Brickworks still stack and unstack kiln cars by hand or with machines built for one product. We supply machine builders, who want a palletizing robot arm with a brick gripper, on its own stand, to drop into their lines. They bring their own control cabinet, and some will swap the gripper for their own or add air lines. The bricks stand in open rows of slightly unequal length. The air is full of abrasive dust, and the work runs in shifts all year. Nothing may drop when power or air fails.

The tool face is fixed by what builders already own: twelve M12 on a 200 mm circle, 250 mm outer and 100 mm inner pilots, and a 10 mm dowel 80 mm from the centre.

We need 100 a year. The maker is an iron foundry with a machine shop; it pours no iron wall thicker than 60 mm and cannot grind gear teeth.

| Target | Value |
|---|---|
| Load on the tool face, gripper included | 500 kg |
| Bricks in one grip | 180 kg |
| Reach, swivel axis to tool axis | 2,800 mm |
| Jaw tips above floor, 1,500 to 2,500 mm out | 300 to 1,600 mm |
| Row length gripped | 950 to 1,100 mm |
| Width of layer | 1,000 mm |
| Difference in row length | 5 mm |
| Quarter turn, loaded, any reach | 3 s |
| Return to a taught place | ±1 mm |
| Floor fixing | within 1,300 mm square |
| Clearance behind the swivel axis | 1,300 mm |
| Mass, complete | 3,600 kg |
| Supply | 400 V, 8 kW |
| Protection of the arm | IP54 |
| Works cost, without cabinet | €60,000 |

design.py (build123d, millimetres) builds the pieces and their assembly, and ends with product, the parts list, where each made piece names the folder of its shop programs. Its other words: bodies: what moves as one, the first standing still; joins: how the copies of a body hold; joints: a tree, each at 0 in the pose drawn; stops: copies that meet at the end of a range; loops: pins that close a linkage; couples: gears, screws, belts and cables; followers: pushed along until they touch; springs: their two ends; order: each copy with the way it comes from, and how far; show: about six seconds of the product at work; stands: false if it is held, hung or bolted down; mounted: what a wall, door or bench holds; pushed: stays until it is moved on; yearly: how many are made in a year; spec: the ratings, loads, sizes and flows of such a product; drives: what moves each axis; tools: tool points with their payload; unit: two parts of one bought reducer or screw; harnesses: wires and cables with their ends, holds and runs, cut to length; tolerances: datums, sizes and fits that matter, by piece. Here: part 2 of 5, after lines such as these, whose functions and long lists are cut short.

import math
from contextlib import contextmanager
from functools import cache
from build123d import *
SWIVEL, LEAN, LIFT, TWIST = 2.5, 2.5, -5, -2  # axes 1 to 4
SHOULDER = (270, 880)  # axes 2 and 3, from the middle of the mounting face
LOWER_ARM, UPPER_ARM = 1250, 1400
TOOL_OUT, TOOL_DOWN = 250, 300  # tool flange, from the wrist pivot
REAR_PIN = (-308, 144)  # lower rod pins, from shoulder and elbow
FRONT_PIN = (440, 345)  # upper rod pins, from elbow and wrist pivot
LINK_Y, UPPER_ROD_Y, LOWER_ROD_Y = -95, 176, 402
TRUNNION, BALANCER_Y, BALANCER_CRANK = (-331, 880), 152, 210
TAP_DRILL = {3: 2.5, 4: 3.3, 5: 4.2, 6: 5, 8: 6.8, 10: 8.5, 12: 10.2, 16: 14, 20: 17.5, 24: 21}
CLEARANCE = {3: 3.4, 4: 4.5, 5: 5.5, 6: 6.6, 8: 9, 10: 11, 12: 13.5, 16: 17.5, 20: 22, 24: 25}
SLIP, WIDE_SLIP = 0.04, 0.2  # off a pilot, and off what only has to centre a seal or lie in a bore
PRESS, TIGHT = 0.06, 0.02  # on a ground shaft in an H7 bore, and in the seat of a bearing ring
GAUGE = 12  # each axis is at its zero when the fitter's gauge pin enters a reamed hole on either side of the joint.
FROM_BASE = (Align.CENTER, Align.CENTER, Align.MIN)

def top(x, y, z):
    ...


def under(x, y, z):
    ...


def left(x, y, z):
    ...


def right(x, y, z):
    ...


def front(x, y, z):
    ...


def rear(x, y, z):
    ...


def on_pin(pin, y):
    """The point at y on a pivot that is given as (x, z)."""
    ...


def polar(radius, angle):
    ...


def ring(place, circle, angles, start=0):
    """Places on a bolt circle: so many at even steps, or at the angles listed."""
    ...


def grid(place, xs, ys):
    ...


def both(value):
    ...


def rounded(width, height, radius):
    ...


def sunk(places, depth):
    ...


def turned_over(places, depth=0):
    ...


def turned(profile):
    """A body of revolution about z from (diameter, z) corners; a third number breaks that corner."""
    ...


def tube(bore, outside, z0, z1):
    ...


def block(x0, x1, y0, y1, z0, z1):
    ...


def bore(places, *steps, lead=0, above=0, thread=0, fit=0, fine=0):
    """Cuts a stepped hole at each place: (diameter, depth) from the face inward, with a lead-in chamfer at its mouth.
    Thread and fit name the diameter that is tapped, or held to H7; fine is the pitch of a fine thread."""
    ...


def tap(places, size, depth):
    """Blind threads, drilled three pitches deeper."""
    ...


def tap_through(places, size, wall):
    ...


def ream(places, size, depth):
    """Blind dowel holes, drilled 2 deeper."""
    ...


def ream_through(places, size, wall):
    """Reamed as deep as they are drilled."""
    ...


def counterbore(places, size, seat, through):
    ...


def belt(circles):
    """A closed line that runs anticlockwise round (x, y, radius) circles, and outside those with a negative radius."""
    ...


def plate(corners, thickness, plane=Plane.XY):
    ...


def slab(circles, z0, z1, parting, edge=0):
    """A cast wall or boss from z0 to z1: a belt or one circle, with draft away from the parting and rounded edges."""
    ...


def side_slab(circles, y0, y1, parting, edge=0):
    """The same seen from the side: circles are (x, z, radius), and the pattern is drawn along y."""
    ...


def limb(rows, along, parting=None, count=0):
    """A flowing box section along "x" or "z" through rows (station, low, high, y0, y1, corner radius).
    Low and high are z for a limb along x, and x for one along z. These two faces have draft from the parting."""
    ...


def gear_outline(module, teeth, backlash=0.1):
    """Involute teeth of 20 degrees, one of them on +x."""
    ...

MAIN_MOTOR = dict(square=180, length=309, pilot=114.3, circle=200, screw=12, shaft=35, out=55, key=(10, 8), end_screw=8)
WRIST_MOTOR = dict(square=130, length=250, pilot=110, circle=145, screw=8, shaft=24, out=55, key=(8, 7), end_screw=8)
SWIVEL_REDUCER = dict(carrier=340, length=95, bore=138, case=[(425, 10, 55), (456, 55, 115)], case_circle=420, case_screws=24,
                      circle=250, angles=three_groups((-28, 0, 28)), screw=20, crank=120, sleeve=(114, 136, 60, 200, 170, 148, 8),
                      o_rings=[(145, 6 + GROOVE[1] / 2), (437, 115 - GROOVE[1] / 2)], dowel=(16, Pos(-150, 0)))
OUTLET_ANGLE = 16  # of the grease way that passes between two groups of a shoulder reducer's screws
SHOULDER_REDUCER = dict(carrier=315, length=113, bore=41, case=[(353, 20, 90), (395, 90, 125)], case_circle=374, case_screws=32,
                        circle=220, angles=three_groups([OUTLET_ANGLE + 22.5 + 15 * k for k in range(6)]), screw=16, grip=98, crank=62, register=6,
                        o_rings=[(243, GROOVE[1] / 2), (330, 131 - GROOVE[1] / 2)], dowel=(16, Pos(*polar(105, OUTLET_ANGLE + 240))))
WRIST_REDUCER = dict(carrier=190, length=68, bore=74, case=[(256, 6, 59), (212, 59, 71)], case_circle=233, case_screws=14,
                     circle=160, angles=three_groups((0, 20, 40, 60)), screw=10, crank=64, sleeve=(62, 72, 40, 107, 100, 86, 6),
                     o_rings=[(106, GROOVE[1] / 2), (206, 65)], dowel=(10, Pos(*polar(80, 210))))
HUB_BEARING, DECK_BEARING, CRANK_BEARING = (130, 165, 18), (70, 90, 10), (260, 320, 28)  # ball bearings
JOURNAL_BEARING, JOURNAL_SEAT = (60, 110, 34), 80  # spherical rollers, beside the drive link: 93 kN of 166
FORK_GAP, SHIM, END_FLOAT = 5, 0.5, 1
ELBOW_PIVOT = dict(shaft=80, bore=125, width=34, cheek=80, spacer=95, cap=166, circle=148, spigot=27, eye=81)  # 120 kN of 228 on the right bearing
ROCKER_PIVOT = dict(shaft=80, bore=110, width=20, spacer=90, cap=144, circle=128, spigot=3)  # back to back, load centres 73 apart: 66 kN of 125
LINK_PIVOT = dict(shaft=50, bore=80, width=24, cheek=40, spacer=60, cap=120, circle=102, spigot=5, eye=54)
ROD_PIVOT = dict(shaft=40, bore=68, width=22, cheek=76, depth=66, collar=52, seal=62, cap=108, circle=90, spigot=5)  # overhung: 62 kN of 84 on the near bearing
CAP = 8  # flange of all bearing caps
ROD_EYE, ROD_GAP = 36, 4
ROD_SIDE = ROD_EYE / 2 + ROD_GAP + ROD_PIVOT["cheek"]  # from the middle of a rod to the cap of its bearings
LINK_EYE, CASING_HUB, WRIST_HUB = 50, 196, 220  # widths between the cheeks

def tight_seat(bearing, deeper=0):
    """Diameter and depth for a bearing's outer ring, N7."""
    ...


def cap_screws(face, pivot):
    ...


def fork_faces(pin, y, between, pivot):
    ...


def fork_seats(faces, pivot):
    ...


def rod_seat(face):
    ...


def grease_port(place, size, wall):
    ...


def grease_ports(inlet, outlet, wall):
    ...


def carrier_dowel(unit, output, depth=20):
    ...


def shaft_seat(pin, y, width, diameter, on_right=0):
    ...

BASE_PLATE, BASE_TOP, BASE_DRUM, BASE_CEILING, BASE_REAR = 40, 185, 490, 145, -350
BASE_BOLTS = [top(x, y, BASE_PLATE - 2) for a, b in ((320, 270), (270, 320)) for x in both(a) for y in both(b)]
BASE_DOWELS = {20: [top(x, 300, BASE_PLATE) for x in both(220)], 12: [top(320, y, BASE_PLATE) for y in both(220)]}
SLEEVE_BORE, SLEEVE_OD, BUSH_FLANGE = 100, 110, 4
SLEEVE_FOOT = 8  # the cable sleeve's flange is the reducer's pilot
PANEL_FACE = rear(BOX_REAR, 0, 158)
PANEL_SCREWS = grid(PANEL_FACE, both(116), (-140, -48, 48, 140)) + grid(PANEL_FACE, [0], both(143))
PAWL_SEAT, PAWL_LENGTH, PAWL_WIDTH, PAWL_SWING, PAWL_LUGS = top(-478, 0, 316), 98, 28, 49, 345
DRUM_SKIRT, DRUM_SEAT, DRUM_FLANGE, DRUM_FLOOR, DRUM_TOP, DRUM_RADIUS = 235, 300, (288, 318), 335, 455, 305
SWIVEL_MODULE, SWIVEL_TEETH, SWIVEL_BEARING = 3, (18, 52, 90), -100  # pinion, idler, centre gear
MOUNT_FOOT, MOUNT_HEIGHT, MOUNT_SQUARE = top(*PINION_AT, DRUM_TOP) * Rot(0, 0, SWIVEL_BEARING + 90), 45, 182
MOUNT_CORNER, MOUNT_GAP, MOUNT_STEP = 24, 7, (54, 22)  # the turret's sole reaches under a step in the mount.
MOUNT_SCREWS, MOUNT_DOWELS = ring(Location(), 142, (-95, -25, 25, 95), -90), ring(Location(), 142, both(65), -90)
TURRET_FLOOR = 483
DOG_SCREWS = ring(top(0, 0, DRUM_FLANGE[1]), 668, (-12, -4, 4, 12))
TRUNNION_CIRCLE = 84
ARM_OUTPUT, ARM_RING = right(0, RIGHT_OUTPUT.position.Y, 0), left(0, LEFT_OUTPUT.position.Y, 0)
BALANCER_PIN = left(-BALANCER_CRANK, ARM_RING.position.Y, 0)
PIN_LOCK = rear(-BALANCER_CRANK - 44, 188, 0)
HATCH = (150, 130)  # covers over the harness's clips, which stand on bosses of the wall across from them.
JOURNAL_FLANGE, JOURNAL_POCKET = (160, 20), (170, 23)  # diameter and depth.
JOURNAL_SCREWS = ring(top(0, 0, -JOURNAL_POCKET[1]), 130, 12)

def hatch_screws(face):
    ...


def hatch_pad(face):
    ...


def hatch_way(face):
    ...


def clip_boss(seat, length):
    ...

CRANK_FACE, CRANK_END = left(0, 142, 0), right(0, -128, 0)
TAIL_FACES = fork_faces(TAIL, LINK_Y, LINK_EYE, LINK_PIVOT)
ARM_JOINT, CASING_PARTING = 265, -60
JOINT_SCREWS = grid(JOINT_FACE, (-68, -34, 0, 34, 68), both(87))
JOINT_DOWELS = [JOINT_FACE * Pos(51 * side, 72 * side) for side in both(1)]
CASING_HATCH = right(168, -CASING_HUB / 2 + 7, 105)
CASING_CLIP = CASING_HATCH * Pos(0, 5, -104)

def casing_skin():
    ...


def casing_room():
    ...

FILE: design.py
@cache
def make_elbow_casing():
    with BuildPart() as casing:
        add(casing_skin())
        add(casing_room(), mode=Mode.SUBTRACT)
        add(block(ARM_JOINT, ARM_JOINT + 10, -110, 110, -20, 210), mode=Mode.SUBTRACT)
        add(CASING_HATCH * plate(rounded(HATCH[0] + 2, HATCH[1] + 2, 21), 10), mode=Mode.SUBTRACT)
        shaft_seat((0, 0), 0, CASING_HUB, ELBOW_PIVOT["shaft"], ELBOW_PIVOT["eye"])
        fork_seats(TAIL_FACES, LINK_PIVOT)
        tap(JOINT_SCREWS, 12, 19)
        ream(JOINT_DOWELS, 10, 10)
        tap_through(grid(top(0, 0, 200), both(112), both(50)), 10, 24)  # for the user's equipment
        tap_through(hatch_screws(CASING_HATCH), 6, 16)
        tap(CASING_CLIP, 6, 14)
    return casing.part


WRIST = (UPPER_ARM, 0)
UPPER_ROWS = [(280, 22, 168, -90, 90, 16), (440, 22, 164, -87, 87, 16), (730, 4, 134, -80, 80, 16), (810, -26, 126, -78, 78, 16), (1020, -28, 104, -73, 73, 16),
              (1120, -38, 93, -73, 73, 16), (1300, -56, 74, -104, 104, 16), (UPPER_ARM, -60, 62, -106, 106, 16)]
UPPER_WALL, UPPER_FLANGE = 13, 25
UPPER_HATCH = under(910, 0, -32)
UPPER_CLIP = UPPER_HATCH * Pos(0, 5, -90)
UPPER_PADS = (565, 148), (1070, 94)  # for the user's equipment


@cache
def upper_arm_skin():
    with BuildPart() as skin:
        add(limb(UPPER_ROWS, "x", 0, 24))
        add(limb([(x, -8, 200, -95, 95, 14) for x in (ARM_JOINT - 3, ARM_JOINT + UPPER_FLANGE)], "x", 0))
        add(side_slab([(*WRIST, 66)], *both(WRIST_HUB / 2), 0))
        add(hatch_pad(UPPER_HATCH))
        for x, z in UPPER_PADS:
            add(side_slab([(x - 10, z, 10), (x + 10, z, 10)], -62, 62, 0, 3))
        add(side_slab([(1211, -56, 6), (1309, -56, 6), (1309, -42, 6), (1211, -42, 6)], -68, 68, 0, 3))  # rim round the harness's way out
    return skin.part


@cache
def upper_arm_room():
    rows = [(x, z0 + UPPER_WALL, z1 - UPPER_WALL, y0 + UPPER_WALL, y1 - UPPER_WALL, 8) for x, z0, z1, y0, y1, _ in UPPER_ROWS[:-1]]
    with BuildPart() as room:
        add(limb([(215, *rows[0][1:])] + rows[1:], "x", None, 20))
        add(plate([(1260, -55, 40), (1520, -55), (1520, 55), (1260, 55, 40)], 240, Plane.XY.offset(-120)))
        add(top(400, 0, -20) * plate(rounded(120, 76, 36), 70))
        add(hatch_way(UPPER_HATCH))
        add(clip_boss(UPPER_CLIP, 52), mode=Mode.SUBTRACT)
    return room.part


@cache
def make_upper_arm():
    with BuildPart() as arm:
        add(upper_arm_skin())
        add(upper_arm_room(), mode=Mode.SUBTRACT)
        add(block(ARM_JOINT - 10, ARM_JOINT, -110, 110, -20, 210), mode=Mode.SUBTRACT)
        shaft_seat(WRIST, 0, WRIST_HUB, LINK_PIVOT["shaft"])
        bore(sunk(JOINT_SCREWS, -UPPER_FLANGE), (CLEARANCE[12], UPPER_FLANGE))
        ream(turned_over(JOINT_DOWELS), 10, 12)
        tap(hatch_screws(UPPER_HATCH), 6, 11)
        tap(UPPER_CLIP, 6, 14)
        tap_through([top(x, y, z + 10) for x, z in UPPER_PADS for y in both(45)], 8, 30)
    return arm.part


# ================================================================ levelling linkage
ROCKER_PLATE, ROCKER_HUB = (208, 262), (198, 284)
ROCKER_CUPS = (229, 263)  # the backs of its two bearings
ROCKER_PARTING = sum(ROCKER_PLATE) / 2
ROCKER_CAP = left(0, ROCKER_HUB[1], 0)
ROCKER_FRONT_CAP = left(*on_pin(FRONT_PIN, UPPER_ROD_Y + ROD_SIDE))
ROCKER_REAR_CAP = right(*on_pin(REAR_PIN, LOWER_ROD_Y - ROD_SIDE))
ROCKER_ROWS = [(-300, 98, 192, 316, 368, 12), (-235, 72, 204, 312, 366, 12), (-175, 40, 216, 250, 322, 12), (-115, 6, 228, 212, 262, 12), (-60, -20, 238, 211, 259, 12)]


@cache
def rocker_skin():
    with BuildPart() as skin:
        add(side_slab([(0, 0, 62), (*FRONT_PIN, 46), (-95, 215, 22), (-95, 30, 22)], *ROCKER_PLATE, ROCKER_PARTING, 9))
        for y0, y1, face in ((190, 226, 190), (244, 280, 280)):
            add(side_slab([(25, 95, 22), (335, 305, 12), (-25, 190, 22)], y0, y1, face, 8), mode=Mode.SUBTRACT)
        add(side_slab([(230, 218, 4), (247, 235, 4), (230, 252, 4), (213, 235, 4)], ROCKER_PLATE[0] + 3, 230, ROCKER_PARTING))  # pad for the level
        add(limb(ROCKER_ROWS, "x", None, 10))
        add(Pos(0, 40, 0) * limb(ROCKER_ROWS, "x", None, 10) & side_slab([(-125, 45, 12), (-125, 188, 12), (-232, 170, 12), (-232, 108, 12)], 240, 420, 420), mode=Mode.SUBTRACT)
        add(side_slab([(0, 0, 76)], *ROCKER_HUB, ROCKER_PARTING, 4))
        add(side_slab([(*FRONT_PIN, 55)], ROCKER_FRONT_CAP.position.Y - ROD_PIVOT["cheek"], ROCKER_FRONT_CAP.position.Y, ROCKER_PARTING))
        add(side_slab([(*REAR_PIN, 56)], ROCKER_REAR_CAP.position.Y, ROCKER_REAR_CAP.position.Y + ROD_PIVOT["cheek"], ROCKER_PARTING))
    return skin.part


@cache
def make_rocker():
    with BuildPart() as rocker:
        add(rocker_skin())
        seat = ROCKER_PIVOT["bore"] - TIGHT
        bore(ROCKER_CAP, (seat, ROCKER_HUB[1] - ROCKER_CUPS[1]), (101, ROCKER_HUB[1] - ROCKER_CUPS[0] + 1), lead=1)
        bore(right(0, ROCKER_HUB[0], 0), (seat, ROCKER_CUPS[0] - ROCKER_HUB[0]), lead=1)
        tap(cap_screws(ROCKER_CAP, ROCKER_PIVOT), 6, 12)
        rod_seat(ROCKER_FRONT_CAP)
        rod_seat(ROCKER_REAR_CAP)
        bore(left(75, ROCKER_PLATE[1], 165), (40, 54))  # for the sling
    return rocker.part


@cache
def lower_rod_skin():
    with BuildPart() as skin:
        add(side_slab([(-21, 105, 10), (21, 105, 10), (21, LOWER_ARM - 105, 10), (-21, LOWER_ARM - 105, 10)], -25, 25, 0, 7))
        add(side_slab([(0, 0, 27), (0, LOWER_ARM, 27)], -16, 16, 0, 4))
        for z in (0, LOWER_ARM):
            add(side_slab([(0, z, 44)], *both(ROD_EYE / 2), 0))
    return skin.part


@cache
def make_lower_rod():
    with BuildPart() as rod:
        add(lower_rod_skin())
        for z in (0, LOWER_ARM):
            shaft_seat((0, z), 0, ROD_EYE, ROD_PIVOT["shaft"] - TIGHT)
    return rod.part


ROD_HALF, ROD_FLANGE = UPPER_ARM / 2, 24
ROD_BOLTS = grid(front(ROD_HALF, 0, 0), both(45), both(54))
ROD_DOWELS = grid(front(ROD_HALF, 0, 0), [0], both(54))  # they keep the two eyes parallel.


@cache
def upper_rod_skin():
    with BuildPart() as skin:
        add(side_slab([(85, -22, 10), (ROD_HALF - 15, -22, 10), (ROD_HALF - 15, 22, 10), (85, 22, 10)], -28, 28, 0, 6))
        add(plate([(60, -40), (300, -40), (230, -18), (60, -18)], 80, Plane.XY.offset(-40)), mode=Mode.SUBTRACT)  # clears the horn
        add(side_slab([(0, 0, 29), (110, 0, 29)], -16, 16, 0, 4))
        add(side_slab([(0, 0, 44)], *both(ROD_EYE / 2), 0))
        add(limb([(x, -73, 73, -64, 64, 14) for x in (ROD_HALF - ROD_FLANGE, ROD_HALF + 3)], "x", 0))
        fillet(skin.edges(Select.NEW), 8)
    return skin.part


@cache
def make_upper_rod_half():
    with BuildPart() as rod:
        add(upper_rod_skin())
        add(block(ROD_HALF, ROD_HALF + 10, -70, 70, -80, 80), mode=Mode.SUBTRACT)
        shaft_seat((0, 0), 0, ROD_EYE, ROD_PIVOT["shaft"] - TIGHT)
        bore(ROD_BOLTS, (CLEARANCE[12], ROD_FLANGE))
        ream(ROD_DOWELS, 10, 12)
    return rod.part


# ================================================================ wrist
WRIST_FACES = fork_faces((0, 0), 0, WRIST_HUB, LINK_PIVOT)
HORN_CAP = right(*on_pin(FRONT_PIN, UPPER_ROD_Y - ROD_SIDE))
WRIST_PARTING, WRIST_DECK, WRIST_SOLE = 120, -100, -203
WRIST_MODULE, WRIST_TEETH = 2, (30, 75)
WRIST_MOTOR_SEAT = top(TOOL_OUT, -WRIST_MODULE * sum(WRIST_TEETH) / 2, WRIST_DECK)
WRIST_OUTPUT = top(TOOL_OUT, 0, -262)
WRIST_OUTLINE = [(0, 0, 62), (135, -165, 22), (362, -167, 20), (442, -15, -60), (418, 118, 40), (548, 225, -90), (*FRONT_PIN, 50), (270, 330, -85), (52, 125, -58)]
WRIST_TIES = [top(115, 35, WRIST_DECK), top(196, 0, WRIST_DECK)]
WRIST_GREASE = right(TOOL_OUT, -173, -150), top(178, 66, WRIST_DECK)  # inlet, and the vent for the first filling; the outlet is in the tool flange
WRIST_STANDOFF, WRIST_MOTOR_ROOM = 70, rounded(140, 140, 14)
WRIST_PANEL, WRIST_PANEL_SCREWS = right(312, WRIST_HUB / 2 + FORK_GAP - WRIST_STANDOFF, 40), grid(Location(), both(34), both(112))
WRIST_HATCH, WRIST_COVER, WRIST_COVER_SCREWS = front(461, 92, 156), (72, 68, 3.04), grid(Location(), both(27), both(25))  # behind it lie the panel's unions
WRIST_BOSSES = [left(x, 147, z) for x, z in ((298, 220), (270, 155))]  # for the user's hose bracket
WRIST_PAD, WRIST_PAD_HOLES = front(388, 0, -85), grid(Location(), both(25), [0])  # likewise
WRIST_SIDE_HOLES = grid(left(240, 142, 8), both(25), both(8)) + grid(left(258, 142, -90), [0], both(10))


@cache
def wrist_skin():
    with BuildPart() as skin:
        add(side_slab(WRIST_OUTLINE, -152, 142, WRIST_PARTING, 12))
        add(plate([(-200, -104), (-118, -104, 20), (88, 290, 40), (88, 420), (-200, 420)], 430, Plane.YZ.offset(130)), mode=Mode.SUBTRACT)  # the front wall falls to the right
        add(plate([(-90, 20), (66, 20), (90, -75, 60), (150, -104), (150, 300), (-90, 300)], 200, Plane.XZ), mode=Mode.SUBTRACT)
        add(side_slab([(0, 0, 69)], WRIST_FACES[1].position.Y, WRIST_FACES[0].position.Y, WRIST_PARTING))
        add(side_slab([(*FRONT_PIN, 56)], HORN_CAP.position.Y, HORN_CAP.position.Y + ROD_PIVOT["cheek"], WRIST_PARTING))
        add(top(TOOL_OUT, 0, WRIST_SOLE) * Solid.make_cylinder(130, 30))
        add(WRIST_MOTOR_SEAT * plate(rounded(136, 136, 14), 80, Plane.XY.offset(-80)))
        add(WRIST_HATCH * plate(rounded(*WRIST_COVER[:2], 8), 12, Plane.XY.offset(-12)))
        for boss in WRIST_BOSSES:
            add(boss * slab([(0, 0, 14)], -10, 0, -10, (0, 2)))
        add(WRIST_PAD * slab([(x, 0, 12) for x in both(25)], -12, 0, -12, (0, 2)))
        add(side_slab([(96, -192, 6), (130, -192, 6), (130, -150, 6), (96, -150, 6)], -14, 14, WRIST_PARTING, 2))  # lug for the zero mark
    return skin.part


@cache
def wrist_room():
    gap = WRIST_HUB / 2 + FORK_GAP
    with BuildPart() as room:
        add(plate([(-120, -150), (20, -150), (88, WRIST_DECK - 4, 10), (358, WRIST_DECK - 4, 10), (358, 5, 60), (434, 118, 30), (434, 272, 10), (-120, 272)], 2 * gap, Plane.XZ.offset(-gap)))
        add(WRIST_MOTOR_SEAT * plate(rounded(136, 136, 14), 20, Plane.XY.offset(-20)), mode=Mode.SUBTRACT)
        add(top(200, 20, WRIST_DECK) * plate(rounded(204, 130, 20), 20, Plane.XY.offset(-20)), mode=Mode.SUBTRACT)
        add(top(TOOL_OUT, -16, -172) * plate([(-50, -127, 30), (50, -127, 30), (106, -70, 30), (106, 125, 40), (-112, 125, 40), (-112, -70, 30)], 46))  # gear room
        add(WRIST_MOTOR_SEAT * plate(WRIST_MOTOR_ROOM, 30))
    return room.part


@cache
def make_wrist_housing():
    with BuildPart() as wrist:
        add(wrist_skin())
        add(wrist_room(), mode=Mode.SUBTRACT)
        fork_seats(WRIST_FACES, LINK_PIVOT)
        rod_seat(HORN_CAP)
        sole = under(TOOL_OUT, 0, WRIST_SOLE)
        bore(sole, (WRIST_REDUCER["case"][1][0], 14), (196, 32), lead=1)
        bore(under(TOOL_OUT, 0, WRIST_DECK - 26), tight_seat(DECK_BEARING), (83, 12), lead=1)
        tap(ring(sole, WRIST_REDUCER["case_circle"], WRIST_REDUCER["case_screws"]), 8, 18)
        bore(WRIST_MOTOR_SEAT, (WRIST_MOTOR["pilot"], 8), (72, 27), lead=1)
        tap(ring(WRIST_MOTOR_SEAT, WRIST_MOTOR["circle"], 4, 45), 8, 16)
        bore(top(TOOL_OUT, 0, WRIST_DECK), (80, 10), (64, 15), lead=1)
        tap(WRIST_TIES, 8, 14)
        grease_ports(*WRIST_GREASE, 32)
        tap(sunk([WRIST_PANEL * p for p in WRIST_PANEL_SCREWS], WRIST_STANDOFF), 6, 14)
        bore(WRIST_HATCH, (32, 28))
        tap([WRIST_HATCH * p for p in WRIST_COVER_SCREWS], 6, 15)
        tap(WRIST_BOSSES, 8, 14)
        tap([WRIST_PAD * p for p in WRIST_PAD_HOLES], 6, 12)
        tap(WRIST_SIDE_HOLES, 6, 12)
        ream_through(front(380, 0, -160), GAUGE, 14)
    return wrist.part


@cache
def make_wrist_cover():
    width, height, thick = WRIST_COVER
    with BuildPart() as cover:
        add(plate(rounded(width, height, 8), thick))
        bore(sunk(WRIST_COVER_SCREWS, -thick), (CLEARANCE[6], thick))
    return cover.part


# ================================================================ spring balancer: along x, from its trunnions
BALANCER_REAR, BALANCER_FRONT, BALANCER_OD, BALANCER_ID, BALANCER_END = -205, 303, 292, 264, 24
BALANCER_BOSSES = [left(0, 156, 0), right(0, -156, 0)]
BALANCER_SCREWS = ring(rear(BALANCER_REAR, 0, 0), 279, 12, 15)
ROD_GUIDE, ROD_BUSH, ROD_WIPER = 105, (44.5, 50.8, 38.1), (44.45, 54, 6.35)  # a bush at each end of the guide.


@cache
def balancer_skin():
    with BuildPart() as skin:
        add(front(0, 0, 0) * turned([(0, BALANCER_REAR), (BALANCER_OD + 4, BALANCER_REAR), (BALANCER_OD, BALANCER_FRONT - 4, 8), (100, BALANCER_FRONT), (0, BALANCER_FRONT)]))
        add(side_slab([(0, 0, 52)], *both(BALANCER_BOSSES[0].position.Y), 0))
    return skin.part


@cache
def balancer_room():
    return front(0, 0, 0) * turned([(0, BALANCER_REAR - 120), (BALANCER_ID, BALANCER_REAR - 120), (BALANCER_ID, BALANCER_FRONT - BALANCER_END, 5),
                                    (80, BALANCER_FRONT - BALANCER_END, 5), (76, BALANCER_FRONT - ROD_GUIDE), (0, BALANCER_FRONT - ROD_GUIDE)])


@cache
def make_balancer_drum():
    with BuildPart() as drum:
        add(balancer_skin())
        add(balancer_room(), mode=Mode.SUBTRACT)
        bore(BALANCER_BOSSES, (50, 30), lead=1)
        bore(front(BALANCER_FRONT, 0, 0), ROD_WIPER[1:], (ROD_BUSH[1], ROD_GUIDE + 1), lead=1, fit=ROD_BUSH[1])
        tap(BALANCER_SCREWS, 6, 14)
    return drum.part


BALANCER_COVER, BALANCER_ROD, BALANCER_ROD_LENGTH, ROD_END_REACH, PISTON, PISTON_HUB = 15.88, 44.45, 484, 65, 20, 22
# The middle spring is wound left-handed and the other two right-handed, so that their coils cannot slip between each other.
BALANCER_SPRINGS = {"outer": dict(wire=24, outer=256, coils=5.25, free=535), "middle": dict(wire=19, outer=200, coils=6.75, free=535),
                    "inner": dict(wire=15, outer=154, coils=9, free=535)}  # together 103 N/mm: 7.8 kN with the lower arm upright, 33 kN and 810 MPa with it level.
BALANCER_EYE = (SHOULDER[0] - TRUNNION[0] + polar(BALANCER_CRANK, 180 - LEAN)[0], polar(BALANCER_CRANK, 180 - LEAN)[1])
BALANCER_SPAN = math.hypot(*BALANCER_EYE)
PISTON_FACE = BALANCER_SPAN - ROD_END_REACH - BALANCER_ROD_LENGTH - PISTON_HUB
SPRING_FITTED = BALANCER_FRONT - BALANCER_END - PISTON_FACE
BALANCER_LID, LID_SCREWS = 9.53, ring(Location(), 88, 4, 45)


@cache
def make_balancer_cover():
    with BuildPart() as cover:
        Cylinder(BALANCER_OD / 2 + 3, BALANCER_COVER, align=FROM_BASE)
        bore(ring(top(0, 0, BALANCER_COVER), 279, 12, 15), (CLEARANCE[6], BALANCER_COVER))
        tap_through(top(0, 0, BALANCER_COVER), 20, BALANCER_COVER)  # a jack screw holds the piston while the rod end is pinned.
        tap_through(sunk(LID_SCREWS, -BALANCER_COVER), 6, BALANCER_COVER)
    return cover.part


@cache
def make_balancer_lid():
    with BuildPart() as lid:
        Cylinder(55, BALANCER_LID, align=FROM_BASE)
        bore(sunk(LID_SCREWS, -BALANCER_LID), (CLEARANCE[6], BALANCER_LID))
    return lid.part


@cache
def make_balancer_rod():
    with BuildPart() as rod:
        Cylinder(BALANCER_ROD / 2, BALANCER_ROD_LENGTH, align=FROM_BASE)
        bore(top(0, 0, BALANCER_ROD_LENGTH), (30, 50), (28, 56), thread=30, fine=2)  # M30 x 2, for a rod end of size 30 to ISO 12240-4
        tap(under(0, 0, 0), 20, 34)
    return rod.part


@cache
def make_balancer_piston():
    return turned([(CLEARANCE[20], PISTON_HUB - PISTON), (36, PISTON_HUB - PISTON), (36, -PISTON, 1), (258, -PISTON, 2), (258, 0, 1), (122, 0), (122, PISTON_HUB + 6, 4),
                   (45, PISTON_HUB + 6, 1), (45, PISTON_HUB), (CLEARANCE[20], PISTON_HUB)])


def spring(size):
    return tube(size["outer"] - 2 * size["wire"], size["outer"], 0, SPRING_FITTED)


@cache
def make_outer_spring():
    return spring(BALANCER_SPRINGS["outer"])


@cache
def make_middle_spring():
    return spring(BALANCER_SPRINGS["middle"])


@cache
def make_inner_spring():
    return spring(BALANCER_SPRINGS["inner"])


@cache
def make_trunnion_pin():
    with BuildPart() as pin:
        add(turned([(0, -71), (40 - 0.06, -71, 1), (40 - 0.06, -48.8), (50 - SLIP, -48.8, 1), (50 - SLIP, 0), (106, 0), (106, 12, 2), (0, 12)]))
        counterbore(ring(top(0, 0, 12), TRUNNION_CIRCLE, 4, 45), 8, 8, 12)
        bore(top(0, 0, 12), (18, 11), (6, 19), (TAP_DRILL[6], 50), thread=6)
        grease_port(under(0, 0, -71), 6, 35)  # plugged, so that the grease leaves by the cross hole
        bore(front(20, 0, -57), (4, 40))
    return pin.part


@cache
def make_balancer_pin():
    """A slip fit, so that the balancer can be changed; a set screw bears in its groove."""
    d, groove = 30 - 0.02, PIN_LOCK.position.Y - BALANCER_PIN.position.Y
    with BuildPart() as pin:
        add(turned([(0, -78), (38, -78, 1), (38, -72), (d, -72), (d, groove - 6), (26, groove - 6), (26, groove + 6), (d, groove + 6), (d, 0, 1), (0, 0)]))
        tap(under(0, 0, -78), 10, 15)  # for the puller
    return pin.part


# ================================================================ shafts, caps and sleeves
SPACER_OUTLET = Rot(0, 0, OUTLET_ANGLE + 120) * front(136, 0, -52)


@cache
def make_crank_spacer():
    """It shuts the reducer's grease off from the hollow crank, and leads the old grease from a well in its middle to a plug in its rim."""
    pilot, seat, shoulder = 100 - SLIP, CRANK_BEARING[0] + TIGHT, -CRANK_BEARING[2] - 2 * END_FLOAT
    with BuildPart() as spacer:
        add(turned([(0, -76), (pilot, -76, 1), (pilot, -70), (272, -70, 1), (272, shoulder, 0.5), (seat, shoulder), (seat, 0, 1), (pilot, 0), (pilot, 5, 1),
                    (50, 5, 1), (50, -60), (0, -60)]))
        grease_port(SPACER_OUTLET, 12, 112)
        bore(ring(top(0, 0, 0), SHOULDER_REDUCER["circle"], SHOULDER_REDUCER["angles"]), (CLEARANCE[16], 70))
        ream_through(SHOULDER_REDUCER["dowel"][1], SHOULDER_REDUCER["dowel"][0], 70)
    return spacer.part

@cache
def make_crank_journal():
    """Its seat takes the shear. Twelve screws press its flange on the lower arm with 39 MPa, of which 93 kN on the bearing lift 13."""
    d, seat, near = JOURNAL_BEARING[0] + TIGHT, JOURNAL_SEAT + PRESS, ARM_OUTPUT.position.Y - CRANK_END.position.Y
    (flange, thick), floor = JOURNAL_FLANGE, -JOURNAL_POCKET[1]
    with BuildPart() as journal:
        add(turned([(0, near - JOURNAL_BEARING[2]), (d, near - JOURNAL_BEARING[2], 1), (d, near + END_FLOAT), (72, near + END_FLOAT, 1), (72, -50),
                    (seat, -50, 1), (seat, floor), (flange, floor, 1), (flange, floor + thick, 1), (0, floor + thick)]))
        counterbore(sunk(JOURNAL_SCREWS, -thick), 10, 9, thick)
        tap(top(0, 0, floor + thick), 16, 26)  # for the puller
    return journal.part


ELBOW_COLLAR, LINK_COLLAR = 24, 16  # seal seats, from the hub of the link in the middle
ELBOW_STACK = (-CASING_HUB / 2 - ELBOW_COLLAR - ELBOW_PIVOT["width"], ROCKER_CUPS[1] + ROCKER_PIVOT["width"])  # the rings that the two shaft plates bear on
SHAFT_PLATE, SHAFT_SCREWS = 9.53, ring(Location(), 56, 4, 45)


@cache
def make_elbow_shaft():
    """Its head is the shaft plate that is screwed fast to its right end, with bearing and collar under it: it is pressed into both hubs of the casing
    until the collar meets the right one. It carries the rocker on its overhung end with 140 MPa."""
    d, eye, hub, near, far = ELBOW_PIVOT["shaft"], ELBOW_PIVOT["eye"] + PRESS, CASING_HUB / 2, ELBOW_STACK[0], ELBOW_STACK[1] - 0.5
    ends = [under(0, 0, near), top(0, 0, far)]
    with BuildPart() as shaft:
        add(turned([(0, near), (d - 0.4, near), (d, near + 1), (d, -hub), (eye, 2 - hub), (eye, -50), (d + PRESS, -46), (d + PRESS, hub - 1), (d, hub),
                    (d, far - 1), (d - 0.4, far), (0, far)]))
        bore(ends, (6.3, 14), lead=3)  # centres
        tap([end * p for end in ends for p in SHAFT_SCREWS], 8, 18)
    return shaft.part


def shaft_sleeve(outside, length):
    inside = ELBOW_PIVOT["shaft"] + SLIP
    return turned([(inside, 0, 0.5), (outside, 0, 0.5), (outside, length, 1), (inside, length, 0.5)])


@cache
def make_elbow_collar():
    return shaft_sleeve(ELBOW_PIVOT["spacer"], ELBOW_COLLAR)


@cache
def make_rocker_sleeve():
    """The seals of the elbow ring and of the rocker run on it."""
    return shaft_sleeve(ROCKER_PIVOT["spacer"], ROCKER_CUPS[0] - ROCKER_PIVOT["width"] + ELBOW_STACK[0])


@cache
def make_rocker_spacer():
    return shaft_sleeve(ROCKER_PIVOT["spacer"], ROCKER_CUPS[1] - ROCKER_CUPS[0] - SHIM)


@cache
def make_shaft_plate():
    with BuildPart() as disc:
        Cylinder(46, SHAFT_PLATE, align=FROM_BASE)
        bore(sunk(SHAFT_SCREWS, -SHAFT_PLATE), (CLEARANCE[8], SHAFT_PLATE))
    return disc.part


@cache
def make_wrist_stub():
    d, collar, end = LINK_PIVOT["shaft"], LINK_PIVOT["spacer"], LINK_COLLAR + LINK_PIVOT["width"]
    with BuildPart() as shaft:
        add(turned([(0, -53), (d + PRESS, -53, 1), (d + PRESS, 0), (collar, 0), (collar, LINK_COLLAR, 1), (d, LINK_COLLAR), (d, end, 1), (0, end)]))
        tap(top(0, 0, end), 16, 26)  # for the puller
    return shaft.part


@cache
def make_link_shaft():
    half, d = LINK_EYE / 2 + LINK_COLLAR + LINK_PIVOT["width"], LINK_PIVOT["shaft"]
    seat, eye = LINK_EYE / 2 - 0.5, LINK_PIVOT["eye"] + PRESS
    return turned([(0, -half), (d, -half, 1), (d, -seat), (eye, -seat, 1), (eye, seat, 1), (d, seat), (d, half, 1), (0, half)])


@cache
def make_link_spacer():
    return turned([(50.1, 0, 0.5), (60, 0, 0.5), (60, LINK_COLLAR, 1), (50.1, LINK_COLLAR, 0.5)])


ROD_COLLAR = ROD_PIVOT["cheek"] + ROD_GAP - ROD_PIVOT["depth"]


@cache
def make_rod_pin():
    """From the face of its cap, inward. It is pressed into the rod's eye, and its screw clamps eye, collar and cone."""
    d, width, first = ROD_PIVOT["shaft"], ROD_PIVOT["width"], -ROD_PIVOT["spigot"]
    second, end = width - ROD_PIVOT["depth"], -ROD_PIVOT["depth"] - ROD_COLLAR - ROD_EYE + 0.5
    with BuildPart() as pin:
        add(turned([(0, end), (d + TIGHT, end, 1), (d + TIGHT, second), (50, second), (50, first - width), (d, first - width), (d, first, 1), (0, first)]))
        tap(under(0, 0, end), 12, 22)
    return pin.part


@cache
def make_rod_collar():
    """The seal runs on it, and it spreads the screw's 70 kN over the eye with 110 MPa."""
    inside, outside = ROD_PIVOT["shaft"] + 0.1, ROD_PIVOT["collar"]
    return turned([(inside, 0, 0.5), (outside, 0, 0.5), (outside, ROD_COLLAR, 1), (inside, ROD_COLLAR, 0.5)])


END_WASHER = 6


@cache
def make_end_washer():
    return turned([(CLEARANCE[12], 0), (56, 0, 0.5), (56, END_WASHER, 1), (CLEARANCE[12], END_WASHER)])


def bearing_cap(pivot, inside, thick=CAP):
    """Its spigot bears on the outer ring of a roller bearing, through a shim that is peeled to set the play."""
    spigot, end, outside = pivot["bore"] - SLIP, SHIM - pivot["spigot"], pivot["cap"]
    with BuildPart() as cap:
        add(turned([(spigot - 10, end), (spigot, end, 0.5), (spigot, 0), (outside, 0), (outside, thick, 1.5), *inside]))
        screws = cap_screws(top(0, 0, thick), pivot)
        counterbore(screws, 6, thick - CAP, thick) if thick > CAP else bore(screws, (CLEARANCE[6], thick))
        if not inside[0][0]:
            tap_through(top(0, 0, thick), 6, thick - inside[1][1])
    return cap.part


def closed(pivot, thick=CAP, floor=0):
    return [(0, thick), (0, floor), (pivot["bore"] - SLIP - 10, floor)]


@cache
def make_link_cap():
    return bearing_cap(LINK_PIVOT, closed(LINK_PIVOT))


@cache
def make_rod_cap():
    return bearing_cap(ROD_PIVOT, closed(ROD_PIVOT))


@cache
def make_elbow_cap():
    return bearing_cap(ELBOW_PIVOT, closed(ELBOW_PIVOT))


@cache
def make_elbow_ring():
    seal = ROCKER_PIVOT["bore"]
    return bearing_cap(ELBOW_PIVOT, [(seal, CAP, 1), (seal, -4), (ELBOW_PIVOT["bore"] - SLIP - 10, -4)])


ROCKER_CAP_HEIGHT = 20


@cache
def make_rocker_cap():
    return bearing_cap(ROCKER_PIVOT, closed(ROCKER_PIVOT, ROCKER_CAP_HEIGHT, 14), ROCKER_CAP_HEIGHT)


SLEEVE_MOUTH = TURRET_FLOOR + 12 - BASE_TOP  # through the turret's seal, and level with its boss


@cache
def make_swivel_sleeve():
    return turned([(SLEEVE_BORE, -SLEEVE_FOOT, 2), (160 - WIDE_SLIP, -SLEEVE_FOOT, 1), (160 - WIDE_SLIP, 5.8, 1), (SLEEVE_OD, 5.8), (SLEEVE_OD, SLEEVE_MOUTH, 1), (SLEEVE_BORE, SLEEVE_MOUTH, 2)])


BELL_MOUTH = 6


@cache
def make_cable_bush():
    """One hangs by its flange at each end of the swivel sleeve, and keeps the twisting harness off the metal."""
    inside, outside = 84, SLEEVE_BORE + 0.08
    with BuildPart() as bush:
        add(turned([(inside, -34), (outside, -34, 1), (outside, 0), (SLEEVE_OD, 0), (SLEEVE_OD, BUSH_FLANGE, 0.5), (inside, BUSH_FLANGE)]))
        fillet(bush.edges().filter_by(GeomType.CIRCLE).group_by(SortBy.RADIUS)[0], BELL_MOUTH)
    return bush.part


FLANGE_THICK, FLANGE_RECESS = 38, 22
TOOL_SCREWS = ring(under(0, 0, 0), 200, 12)
TOOL_DOWEL = under(0, 80, 0)
SLEEVE_SCREWS = ring(under(0, 0, FLANGE_RECESS), 80, 6)
FLANGE_SCREWS = turned_over(ring(top(0, 0, 0), WRIST_REDUCER["circle"], WRIST_REDUCER["angles"]))
FLANGE_WAY = Rot(0, 0, 100)  # old grease leaves the reducer round the sleeve, and the flange by a plug in its rim.
FLANGE_OUTLET = FLANGE_WAY * front(129, 0, 30)


@cache
def make_tool_flange():
    with BuildPart() as flange:
        add(turned([(100, 0, 1), (250, 0, 1), (250, 8), (258, 8, 1), (258, FLANGE_THICK + 4, 1), (190, FLANGE_THICK + 4, 1), (190, FLANGE_THICK), (60.1, FLANGE_THICK),
                    (60.1, FLANGE_RECESS), (100, FLANGE_RECESS)]))
        tap(TOOL_SCREWS, 12, 18)
        ream(TOOL_DOWEL, 10, 10)
        counterbore(FLANGE_SCREWS, 10, 23, FLANGE_THICK)
        tap(SLEEVE_SCREWS, 5, 10)
        carrier_dowel(WRIST_REDUCER, top(0, 0, FLANGE_THICK), 10)
        ream_through(front(129, 0, 25), GAUGE, 14)  # under the one in the wrist housing, for a gauge with two pins
        bore(FLANGE_WAY * top(37.5, 0, FLANGE_THICK), (5, 8))
        grease_port(FLANGE_OUTLET, 10, 95)
    return flange.part


@cache
def make_wrist_sleeve():
    with BuildPart() as sleeve:
        add(turned([(52, FLANGE_RECESS - 6, 2), (94, FLANGE_RECESS - 6, 0.5), (94, FLANGE_RECESS), (60, FLANGE_RECESS), (60, 202, 1), (52, 202, 2)]))
        bore(sunk(SLEEVE_SCREWS, -6), (CLEARANCE[5], 6))
    return sleeve.part


# ================================================================ gears
# At the reducers' peak torque the flanks bear 640 MPa on axis 1 and 570 on axis 4, of 760
MOTOR_SHOULDER = -8


def keyway(motor, z0, z1):
    width, height = motor["key"]
    return block(0, motor["shaft"] / 2 + height / 2 - 0.2, *both(width / 2), z0, z1)


def cut_teeth(module, teeth, z0, z1):
    with BuildSketch(Plane.XY.offset(z0)) as gaps:
        Circle(module * (teeth + 4) / 2)
        add(gear_outline(module, teeth), mode=Mode.SUBTRACT)
    extrude(gaps.sketch, z1 - z0, dir=(0, 0, 1), mode=Mode.SUBTRACT)


def tips(module, teeth):
    return module * (teeth + 2)


SWIVEL_PINION_TEETH, IDLER_TEETH, SWIVEL_GEAR_TEETH, SWIVEL_KEYWAY = (-118, -84), (0, 33), (-4, 28), (-52, MOTOR_SHOULDER)
WRIST_PINION_TEETH, WRIST_GEAR_TEETH = (-56, -34), (-3, 17)
SWIVEL_PINION = [(15, -118), (tips(SWIVEL_MODULE, SWIVEL_TEETH[0]), -118), (tips(SWIVEL_MODULE, SWIVEL_TEETH[0]), -84), (44, -84), (44, -66), (56, -66),
                 (56, MOTOR_SHOULDER, 1), (35, MOTOR_SHOULDER, 0.5), (35, SWIVEL_KEYWAY[0]), (44, SWIVEL_KEYWAY[0]), (44, -58), (9, -58), (9, -95), (15, -95)]  # the keyway runs out in a groove
IDLER_GEAR = [(51.98, 0, 1), (tips(SWIVEL_MODULE, SWIVEL_TEETH[1]), 0), (tips(SWIVEL_MODULE, SWIVEL_TEETH[1]), 33), (46, 33), (46, 30), (51.98, 30)]
SWIVEL_GEAR = [(170.1, -4, 0.5), (tips(SWIVEL_MODULE, SWIVEL_TEETH[2]), -4), (tips(SWIVEL_MODULE, SWIVEL_TEETH[2]), 28), (134, 28), (134, 70 - END_FLOAT),
               (HUB_BEARING[0] + TIGHT, 70 - END_FLOAT), (HUB_BEARING[0] + TIGHT, 88, 1), (114, 88, 1), (114, 0), (170.1, 0)]
WRIST_PINION = [(24, -56), (tips(WRIST_MODULE, WRIST_TEETH[0]), -56), (tips(WRIST_MODULE, WRIST_TEETH[0]), -34), (42, -34), (42, MOTOR_SHOULDER, 1), (24, MOTOR_SHOULDER, 0.5)]
WRIST_GEAR = [(100.1, -3, 0.5), (tips(WRIST_MODULE, WRIST_TEETH[1]), -3), (tips(WRIST_MODULE, WRIST_TEETH[1]), 17), (75, 17), (75, 29 - END_FLOAT),
              (DECK_BEARING[0] + TIGHT, 29 - END_FLOAT), (DECK_BEARING[0] + TIGHT, 39, 1), (62, 39, 1), (62, 0), (100.1, 0)]


@cache
def make_swivel_pinion():
    with BuildPart() as gear:
        add(turned(SWIVEL_PINION))
        cut_teeth(SWIVEL_MODULE, SWIVEL_TEETH[0], *SWIVEL_PINION_TEETH)
        add(keyway(MAIN_MOTOR, *SWIVEL_KEYWAY), mode=Mode.SUBTRACT)
    return gear.part


@cache
def make_idler_gear():
    with BuildPart() as gear:
        add(turned(IDLER_GEAR))
        cut_teeth(SWIVEL_MODULE, SWIVEL_TEETH[1], *IDLER_TEETH)
    return gear.part


def gear_screws(reducer, z):
    return ring(top(0, 0, z), reducer["sleeve"][5], 6)


@cache
def make_swivel_gear():
    with BuildPart() as gear:
        add(turned(SWIVEL_GEAR))
        cut_teeth(SWIVEL_MODULE, SWIVEL_TEETH[2], *SWIVEL_GEAR_TEETH)
        bore(turned_over(gear_screws(SWIVEL_REDUCER, 0)), (CLEARANCE[8], 28))
    return gear.part


@cache
def make_wrist_pinion():
    with BuildPart() as gear:
        add(turned(WRIST_PINION))
        cut_teeth(WRIST_MODULE, WRIST_TEETH[0], *WRIST_PINION_TEETH)
        add(keyway(WRIST_MOTOR, -56, MOTOR_SHOULDER), mode=Mode.SUBTRACT)
    return gear.part


@cache
def make_wrist_gear():
    with BuildPart() as gear:
        add(turned(WRIST_GEAR))
        cut_teeth(WRIST_MODULE, WRIST_TEETH[1], *WRIST_GEAR_TEETH)
        bore(turned_over(gear_screws(WRIST_REDUCER, 0)), (CLEARANCE[6], 17))
    return gear.part


@cache
def make_idler_pin():
    return turned([(CLEARANCE[12], -11), (25 - 0.02, -11, 1), (25 - 0.02, 0), (31, 0), (31, 5), (25, 5), (25, 35, 1), (CLEARANCE[12], 35)])


@cache
def make_motor_mount():
    seat = top(0, 0, MOUNT_HEIGHT)
    with BuildPart() as mount:
        add(plate(rounded(MOUNT_SQUARE, MOUNT_SQUARE, MOUNT_CORNER), MOUNT_HEIGHT))
        add(block(*both(MOUNT_SQUARE), MOUNT_STEP[0], MOUNT_SQUARE, 0, MOUNT_STEP[1]), mode=Mode.SUBTRACT)
        bore(seat, (MAIN_MOTOR["pilot"], 8), (70, MOUNT_HEIGHT), lead=1)
        tap(ring(seat, MAIN_MOTOR["circle"], 4, 45), 12, 22)
        counterbore(sunk(MOUNT_SCREWS, -MOUNT_HEIGHT), 10, 12, MOUNT_HEIGHT)
        ream_through(sunk(MOUNT_DOWELS, -MOUNT_HEIGHT), 8, MOUNT_HEIGHT)
    return mount.part


# ================================================================ covers, panel and small pieces
HATCH_THICK, PANEL_THICK, DOG_THICK, TIE_POST = 6.35, 6.35, 19.05, 100


@cache
def make_hatch_cover():
    with BuildPart() as cover:
        add(plate(rounded(*HATCH, 20), HATCH_THICK))
        bore(hatch_screws(top(0, 0, HATCH_THICK)), (CLEARANCE[6], HATCH_THICK))
    return cover.part


@cache
def make_stop_dog():
    with BuildPart() as dog:
        add(plate([(318, -25, 40), (304, -95, 4), (342, -95, 8), (358, -30, 8), (425, -30, 6), (425, 30, 6), (358, 30, 8), (342, 95, 8), (304, 95, 4), (318, 25, 40)], DOG_THICK))
        bore([Pos(0, 0, DOG_THICK - DRUM_FLANGE[1]) * p for p in DOG_SCREWS], (CLEARANCE[12], DOG_THICK))
    return dog.part


@cache
def make_stop_pawl():
    with BuildPart() as pawl:
        with BuildSketch():
            SlotCenterPoint((PAWL_LENGTH / 2, 0), (0, 0), PAWL_WIDTH)
        extrude(amount=DOG_THICK)
        ream_through(top(0, 0, DOG_THICK), 12, DOG_THICK)
    return pawl.part


# Sockets on the panel: place, cut-out, pitch of the four screws
POWER_SOCKET = (Pos(16, -48), (36, 112), (32, 130))
ENCODER_SOCKET = (Pos(-72, 28), (36, 64), (32, 83))
USER_SOCKET, FIELDBUS_GLAND = Pos(76, 30), Pos(60, 108)
AIR_PORTS = [Pos(x, y) for x, y in ((28, 48), (-2, 48), (-32, 48), (13, 78), (-17, 78))]
EARTH_STUD, EARTH_POST, EARTH_WASHER, EARTH_LUG = Pos(70, -100), 14, 0.7, 1.1
SPARE_SOCKET, BLANKING_PLATE = (Pos(-64, -62), (22, 40), (32, 52)), (44, 64, 3.04)
BOARD, BOARD_AT, BOARD_STANDOFF = (70, 90), Pos(-62, -66), 10
BOARD_HOLES = grid(Location(), both(BOARD[0] / 2 - 5), both(BOARD[1] / 2 - 5))


def socket_screws(socket):
    return grid(socket[0], both(socket[2][0] / 2), both(socket[2][1] / 2))


def user_holes(face, socket, ports):
    bore(face * socket, (25.4, PANEL_THICK))
    bore([face * p for p in ports], (20.4, PANEL_THICK))


@cache
def make_connector_panel():
    face = top(0, 0, PANEL_THICK)
    with BuildPart() as panel:
        add(plate(rounded(250, 304, 6), PANEL_THICK))
        for socket in (POWER_SOCKET, ENCODER_SOCKET, SPARE_SOCKET):
            add(socket[0] * plate(rounded(*socket[1], 3), PANEL_THICK), mode=Mode.SUBTRACT)
            tap_through([face * p for p in socket_screws(socket)], 4, PANEL_THICK)
        user_holes(face, USER_SOCKET, AIR_PORTS + [FIELDBUS_GLAND])
        tap_through([face * BOARD_AT * p for p in BOARD_HOLES], 3, PANEL_THICK)
        tap_through(face * EARTH_STUD, 6, PANEL_THICK)
        bore([face * PANEL_FACE.inverse() * p for p in PANEL_SCREWS], (CLEARANCE[6], PANEL_THICK))
    return panel.part


@cache
def make_blanking_plate():
    width, height, thick = BLANKING_PLATE
    with BuildPart() as cover:
        add(SPARE_SOCKET[0] * plate(rounded(width, height, 4), thick))
        bore(sunk(socket_screws(SPARE_SOCKET), -thick), (CLEARANCE[4], thick))
    return cover.part


WRIST_SOCKET, WRIST_GLAND = Pos(0, 45), Pos(0, 88)
WRIST_PORTS = [Pos(x, y) for x, y in ((-16, 2), (16, 2), (-16, -28), (16, -28), (0, -58))]


@cache
def make_wrist_panel():
    face = top(0, 0, PANEL_THICK)
    with BuildPart() as panel:
        add(plate(rounded(88, 250, 6), PANEL_THICK))
        user_holes(face, WRIST_SOCKET, WRIST_PORTS + [WRIST_GLAND])
        bore([face * p for p in WRIST_PANEL_SCREWS], (CLEARANCE[6], PANEL_THICK))
    return panel.part


@cache
def make_battery_board():
    with BuildPart() as board:
        add(plate(rounded(*BOARD, 2), 1.6))
        bore(sunk(BOARD_HOLES, -1.6), (3.2, 1.6))
        bore([top(-15.8, 23.2, 1.6), top(-28.2, -23.2, 1.6)], (2.6, 1.6))  # pegs of the cell holder
    return board.part


# ================================================================ pedestal: from the floor
PEDESTAL, FLOOR_PLATE, TOP_PLATE, PEDESTAL_WALL = 435, 19.05, 31.75, 12.7
TOP_SEAT, SEAT_WIDTH = 29.5, 730  # the band of the top plate that the robot stands on.
FLOOR_SQUARE, TOP_SQUARE, WALL_FOOT, WALL_LEAN = 1160, 810, 478, 16
JACK_SCREWS = grid(top(0, 0, FLOOR_PLATE), both(535), both(535))
FLOOR_ANCHORS = [top(x, y, FLOOR_PLATE) for a, b in ((535, 425), (425, 535)) for x in both(a) for y in both(b)]
TOP_SCREWS, TOP_DOWELS = [[top(p.position.X, p.position.Y, TOP_SEAT) for p in places] for places in (BASE_BOLTS, BASE_DOWELS[20])]


@cache
def make_floor_plate():
    with BuildPart() as sole:
        add(plate(rounded(FLOOR_SQUARE, FLOOR_SQUARE, 8), FLOOR_PLATE))
        add(plate(rounded(700, 700, 80), FLOOR_PLATE), mode=Mode.SUBTRACT)  # for the inner welds and the grout.
        tap_through(JACK_SCREWS, 24, FLOOR_PLATE)  # 7.5 kN each, only until the plate is grouted
        bore(FLOOR_ANCHORS, (CLEARANCE[20], FLOOR_PLATE))
    return sole.part


@cache
def make_pedestal_wall():
    cos, sin = polar(1, WALL_LEAN)
    slope = (PEDESTAL - FLOOR_PLATE - TOP_SEAT - PEDESTAL_WALL * sin) / cos
    butt, lap = WALL_FOOT - PEDESTAL_WALL * sin * sin / cos, WALL_FOOT + PEDESTAL_WALL * cos  # each wall covers the edge of the next
    return plate([(-butt, 0), (lap, 0), (lap - slope * sin, slope), (slope * sin - butt, slope)], PEDESTAL_WALL)


@cache
def make_top_plate():
    """Faced, tapped and reamed after welding. Two dowels bring the robot back to its place."""
    with BuildPart() as deck:
        add(plate(rounded(TOP_SQUARE, TOP_SQUARE, 8), TOP_PLATE))
        add(block(*both(TOP_SQUARE), *both(SEAT_WIDTH / 2), TOP_SEAT, TOP_PLATE), mode=Mode.SUBTRACT)
        tap_through(TOP_SCREWS, 20, TOP_SEAT)
        ream_through(TOP_DOWELS, 20, TOP_SEAT)
    return deck.part


# ================================================================ brick clamp: from the tool face, x toward the front jaw
# At 6 bar the jaws press with 8.8 kN: 400 N on a finger, 1420 N m on a guide bar, and by friction (0.6) over four times the bricks' weight
SHEET, CARRIAGE, ADAPTER = 9.53, 15.88, 15.88
POSTS = [(x, y) for x in both(150) for y in both(190)]
POST_D, CROSS_TOP, CROSS_PLATE, CROSS_X = 38.1, -281, 19.05, (125, 265)
BEAM, BEAM_WALL, BEAM_LENGTH, BEAM_Y, BEAM_Z = (50.8, 88.9), 3.175, 880, 320, -300
INNER_WIDTH = 2 * BEAM_Y - BEAM[0]
TIE, TIE_WALL, TIES_X = 25.4, 2, (-410, -325, 325, 410)
BAR_D, BAR_LENGTH, BAR_Y, BUSH_X, BUSH_HEIGHT = 40, 778, {"front": 140, "rear": 243}, 208, 40
BAR_Z = CROSS_TOP - CROSS_PLATE - BUSH_HEIGHT
BUSHES = [under(x, y * side, CROSS_TOP - CROSS_PLATE) for y in BAR_Y.values() for side in both(1) for x in both(BUSH_X)]
BUSH_SCREWS = grid(Location(), both(30), both(40))  # housing SC40
JAW_OUT, JAW_BOTTOM, JAW_HALF, JAW_STROKE = 655, -485, 572, 200
JAW_IN = JAW_OUT - SHEET
CARRIAGE_TOP, CARRIAGE_EDGE, BLOCK_X = -374, 463, 465
FINGERS, FINGER_PITCH, FINGER_WIDTH, FINGER_RIB, FINGER_SHEET, FINGER_Z = 22, 52, 49, 17, 2.66, (-670, -387)
FINGERS_Y = [(k - (FINGERS - 1) / 2) * FINGER_PITCH for k in range(FINGERS)]
FINGER_BOLTS, PAD_BOLTS, PAD_Z = (-412, -464), (-522, -648), (-670, -498)
# Each finger rocks on its top edge against a die spring under each nut: its pad gives from 230 N on with 50 N/mm, by 3.5 at 400 N and by 12 at most
FINGER_SPRING = 23.5  # fitted, of 25
# With the bricks up against the apron only rubber meets them: the gussets end above it, and a loaded pad stands ahead of the screw heads
PAD = (23, 31)  # at its top and its tip: the wedge takes up the 2.7 degrees by which jaw and finger give, so that the bricks are held low.
PAD_SLEEVE, WASHER = 5, 1.6  # the pads' bolts clamp on steel sleeves, 1 shorter than the rubber round them.
CYLINDER_Y, CYLINDER_Z, CYLINDER_LENGTH, LUG_X = 440, -262, 138 + 2 * JAW_STROKE, -560
CYLINDER_SCREWS = grid(Location(), both(44.5), both(44.5))  # ISO 15552, bore 100
CYLINDER_BOSS, ROD_THREAD, ROD_NUT, COUPLER = (55, 4), 40, 10, 110  # the standard's centring boss, and its M20 x 1.5 with a lock nut
# Each cylinder hangs on a spherical bearing, so that the jaws can spring without bending its rod
PLAIN_BEARING, SEAT_LENGTH, YOKE, CYLINDER_REAR = (40, 62, 22, 28), 26, 19.05, 48  # bore, outside, outer and inner width; from the jaw plate
SEAT_SCREWS = ring(Location(), 82, 4, 45)
EAR_Y, EAR_SCREWS = 325, grid(Location(), both(36), [0])
LEVER, LINK_PIN_X, LINK_BAR = 115, 495, 9.53  # centring linkage.
# All five pivots are sealed, and need no grease. One link lies over the lever and one under it, so that their pulls don't tilt it
LEVER_BEARING, EYE_BEARING, EYE_BALL, EYE_SPHERE = (40, 80, 18), (17, 30, 10), 14, 25  # a stalled jaw puts 17.6 kN of 19 on the first, and 8.8 of 56 on the others
LEVER_PROUD = (LEVER_BEARING[2] - CARRIAGE) / 2
LINK_SIDES = {"front": top(0, 0, CARRIAGE_TOP), "rear": under(0, 0, CARRIAGE_TOP - CARRIAGE)}
LEVER_TIP = (JAW_STROKE / 2, math.sqrt(LEVER ** 2 - (JAW_STROKE / 2) ** 2))
LINK_LENGTH = math.dist(LEVER_TIP, (LINK_PIN_X, 0))
POST_SCREWS = grid(Location(), both(19), both(19))  # a stalled jaw tilts the lever's post with 1215 N m: 13 kN on a screw
GREEN_X, GREEN_Z, GREEN_SHEET, GREEN_HALF, APRON = 172, (-447, -385), 3.04, 550, 9
HANGER, HANGER_BOLT = (76.2, 50.8), -414
APRON_BOLTS = [(GREEN_X - 32, (k - 10.5) * 49) for k in range(22)]
VALVE_AT = (-90, -280)
CROSS_TIE, TIE_MOUNT, TIE_MOUNT_HEIGHT = top(145, 259, CROSS_TOP), left(0, 53, 203), 6.5  # for the hoses.
REGULATOR_FOOT, REGULATOR_SCREWS = top(-BUSH_X, BAR_Y["rear"], CROSS_TOP), grid(Location(), [0], both(36))


def sheet_holes(points, diameter, thickness=SHEET, **kind):
    bore([top(x, y, thickness) for x, y in points], (diameter, thickness), **kind)


def bearing_eyes(points, bearing, thickness):
    """P7, so that the outer ring stays put."""
    seat = bearing[1] - 1.5 * TIGHT
    sheet_holes(points, seat, thickness, lead=0.5, fit=seat)


def flat_points(places):
    return [tuple(p.position)[:2] for p in places]


@cache
def make_adapter_plate():
    with BuildPart() as adapter:
        add(plate(rounded(370, 450, 20), ADAPTER))
        sheet_holes([(0, 0)], 70, ADAPTER)
        sheet_holes(flat_points(TOOL_SCREWS), CLEARANCE[12], ADAPTER)
        sheet_holes(flat_points([TOOL_DOWEL]), 10, ADAPTER, fit=10)
        sheet_holes(POSTS, CLEARANCE[16], ADAPTER)
    return adapter.part


@cache
def make_clamp_post():
    length = -CROSS_TOP - ADAPTER
    with BuildPart() as post:
        add(turned([(0, 0), (POST_D, 0, 1), (POST_D, length, 1), (0, length)]))
        tap([top(0, 0, length), under(0, 0, 0)], 16, 30)
    return post.part


def box_section(width, height, wall, length):
    with BuildPart() as section:
        with BuildSketch():
            RectangleRounded(width, height, 2 * wall)
            RectangleRounded(width - 2 * wall, height - 2 * wall, wall, mode=Mode.SUBTRACT)
        extrude(amount=length / 2, both=True)
    return section.part


@cache
def make_side_beam():
    return box_section(*BEAM, BEAM_WALL, BEAM_LENGTH)


@cache
def make_frame_tie():
    return box_section(TIE, TIE, TIE_WALL, INNER_WIDTH)


HANGER_LENGTH = 96
HANGER_Z = BEAM_Z - BEAM[1] / 2 - HANGER_LENGTH / 2


@cache
def make_hanger():
    with BuildPart() as hanger:
        add(box_section(*HANGER, BEAM_WALL, HANGER_LENGTH))
        bore(front(HANGER[0] / 2, 0, HANGER_BOLT - HANGER_Z), (CLEARANCE[12], HANGER[0]))
    return hanger.part


@cache
def make_hanger_sleeve():
    length = HANGER[0] - 2 * BEAM_WALL  # takes the bolt's load inside the tube.
    return turned([(CLEARANCE[12], 0), (24, 0, 1), (24, length, 1), (CLEARANCE[12], length)])


@cache
def make_cross_plate():
    with BuildPart() as cross:
        add(block(*CROSS_X, *both(INNER_WIDTH / 2), 0, CROSS_PLATE))
        sheet_holes([p for p in POSTS if p[0] > 0], CLEARANCE[16], CROSS_PLATE)
        sheet_holes(flat_points(b * s for b in BUSHES if b.position.X > 0 for s in BUSH_SCREWS), CLEARANCE[10], CROSS_PLATE)
        sheet_holes(flat_points(Rot(0, 0, 180) * REGULATOR_FOOT * s for s in REGULATOR_SCREWS), 6, CROSS_PLATE, thread=6)
        sheet_holes(flat_points([CROSS_TIE]), 8, CROSS_PLATE, thread=8)
    return cross.part


SPINE_TIE = top(40, 0, CROSS_TOP)


@cache
def make_spine_plate():
    with BuildPart() as spine:
        add(block(*both(CROSS_X[0]), -40, 40, 0, CROSS_PLATE))
        sheet_holes(flat_points(POST_SCREWS), CLEARANCE[12], CROSS_PLATE)
        sheet_holes(flat_points([SPINE_TIE]), 8, CROSS_PLATE, thread=8)
    return spine.part


@cache
def make_lever_post():
    length, seat, end = CROSS_TOP - CROSS_PLATE - CARRIAGE_TOP, LEVER_BEARING[0] + TIGHT, 0.5 - CARRIAGE - LEVER_PROUD
    with BuildPart() as post:
        add(turned([(0, end), (seat, end, 1), (seat, LEVER_PROUD), (48, LEVER_PROUD, 0.3), (48, length - 34, 4), (74, length - 34, 1), (74, length, 1), (0, length)]))
        tap(sunk(POST_SCREWS, -length), 12, 24)
        tap(under(0, 0, end), 12, 26)
    return post.part


@cache
def make_centring_lever():
    with BuildPart() as lever:
        extrude(Face(belt([(-LEVER, 0, 19), (0, -2, 52), (LEVER, 0, 19), (0, 2, 52)])), CARRIAGE, dir=(0, 0, 1))
        bearing_eyes([(0, 0)], LEVER_BEARING, CARRIAGE)
        sheet_holes([(x, 0) for x in both(LEVER)], EYE_BEARING[0], CARRIAGE, fit=EYE_BEARING[0])
    return lever.part


@cache
def make_centring_link():
    eyes = [(0, 0), (LINK_LENGTH, 0)]
    with BuildPart() as link:
        with BuildSketch() as flat:
            with Locations(*eyes):
                Circle(23)
            Rectangle(LINK_LENGTH, 28, align=(Align.MIN, Align.CENTER))
            fillet([corner for corner in flat.vertices() if abs(corner.Y) > 1], 20)
        extrude(amount=LINK_BAR)
        bearing_eyes(eyes, EYE_BEARING, LINK_BAR)
    return link.part


@cache
def make_centring_pin():
    """Pressed into lever or carriage, and drawn tight from behind. Its flat head passes under the guide bars."""
    d, end = EYE_BEARING[0] + 0.03, 0.5 - CARRIAGE
    with BuildPart() as pin:
        add(turned([(0, end), (d, end, 0.5), (d, EYE_BALL), (22, EYE_BALL), (22, EYE_BALL + 3, 0.5), (0, EYE_BALL + 3)]))
        tap(under(0, 0, end), 8, 16)
    return pin.part
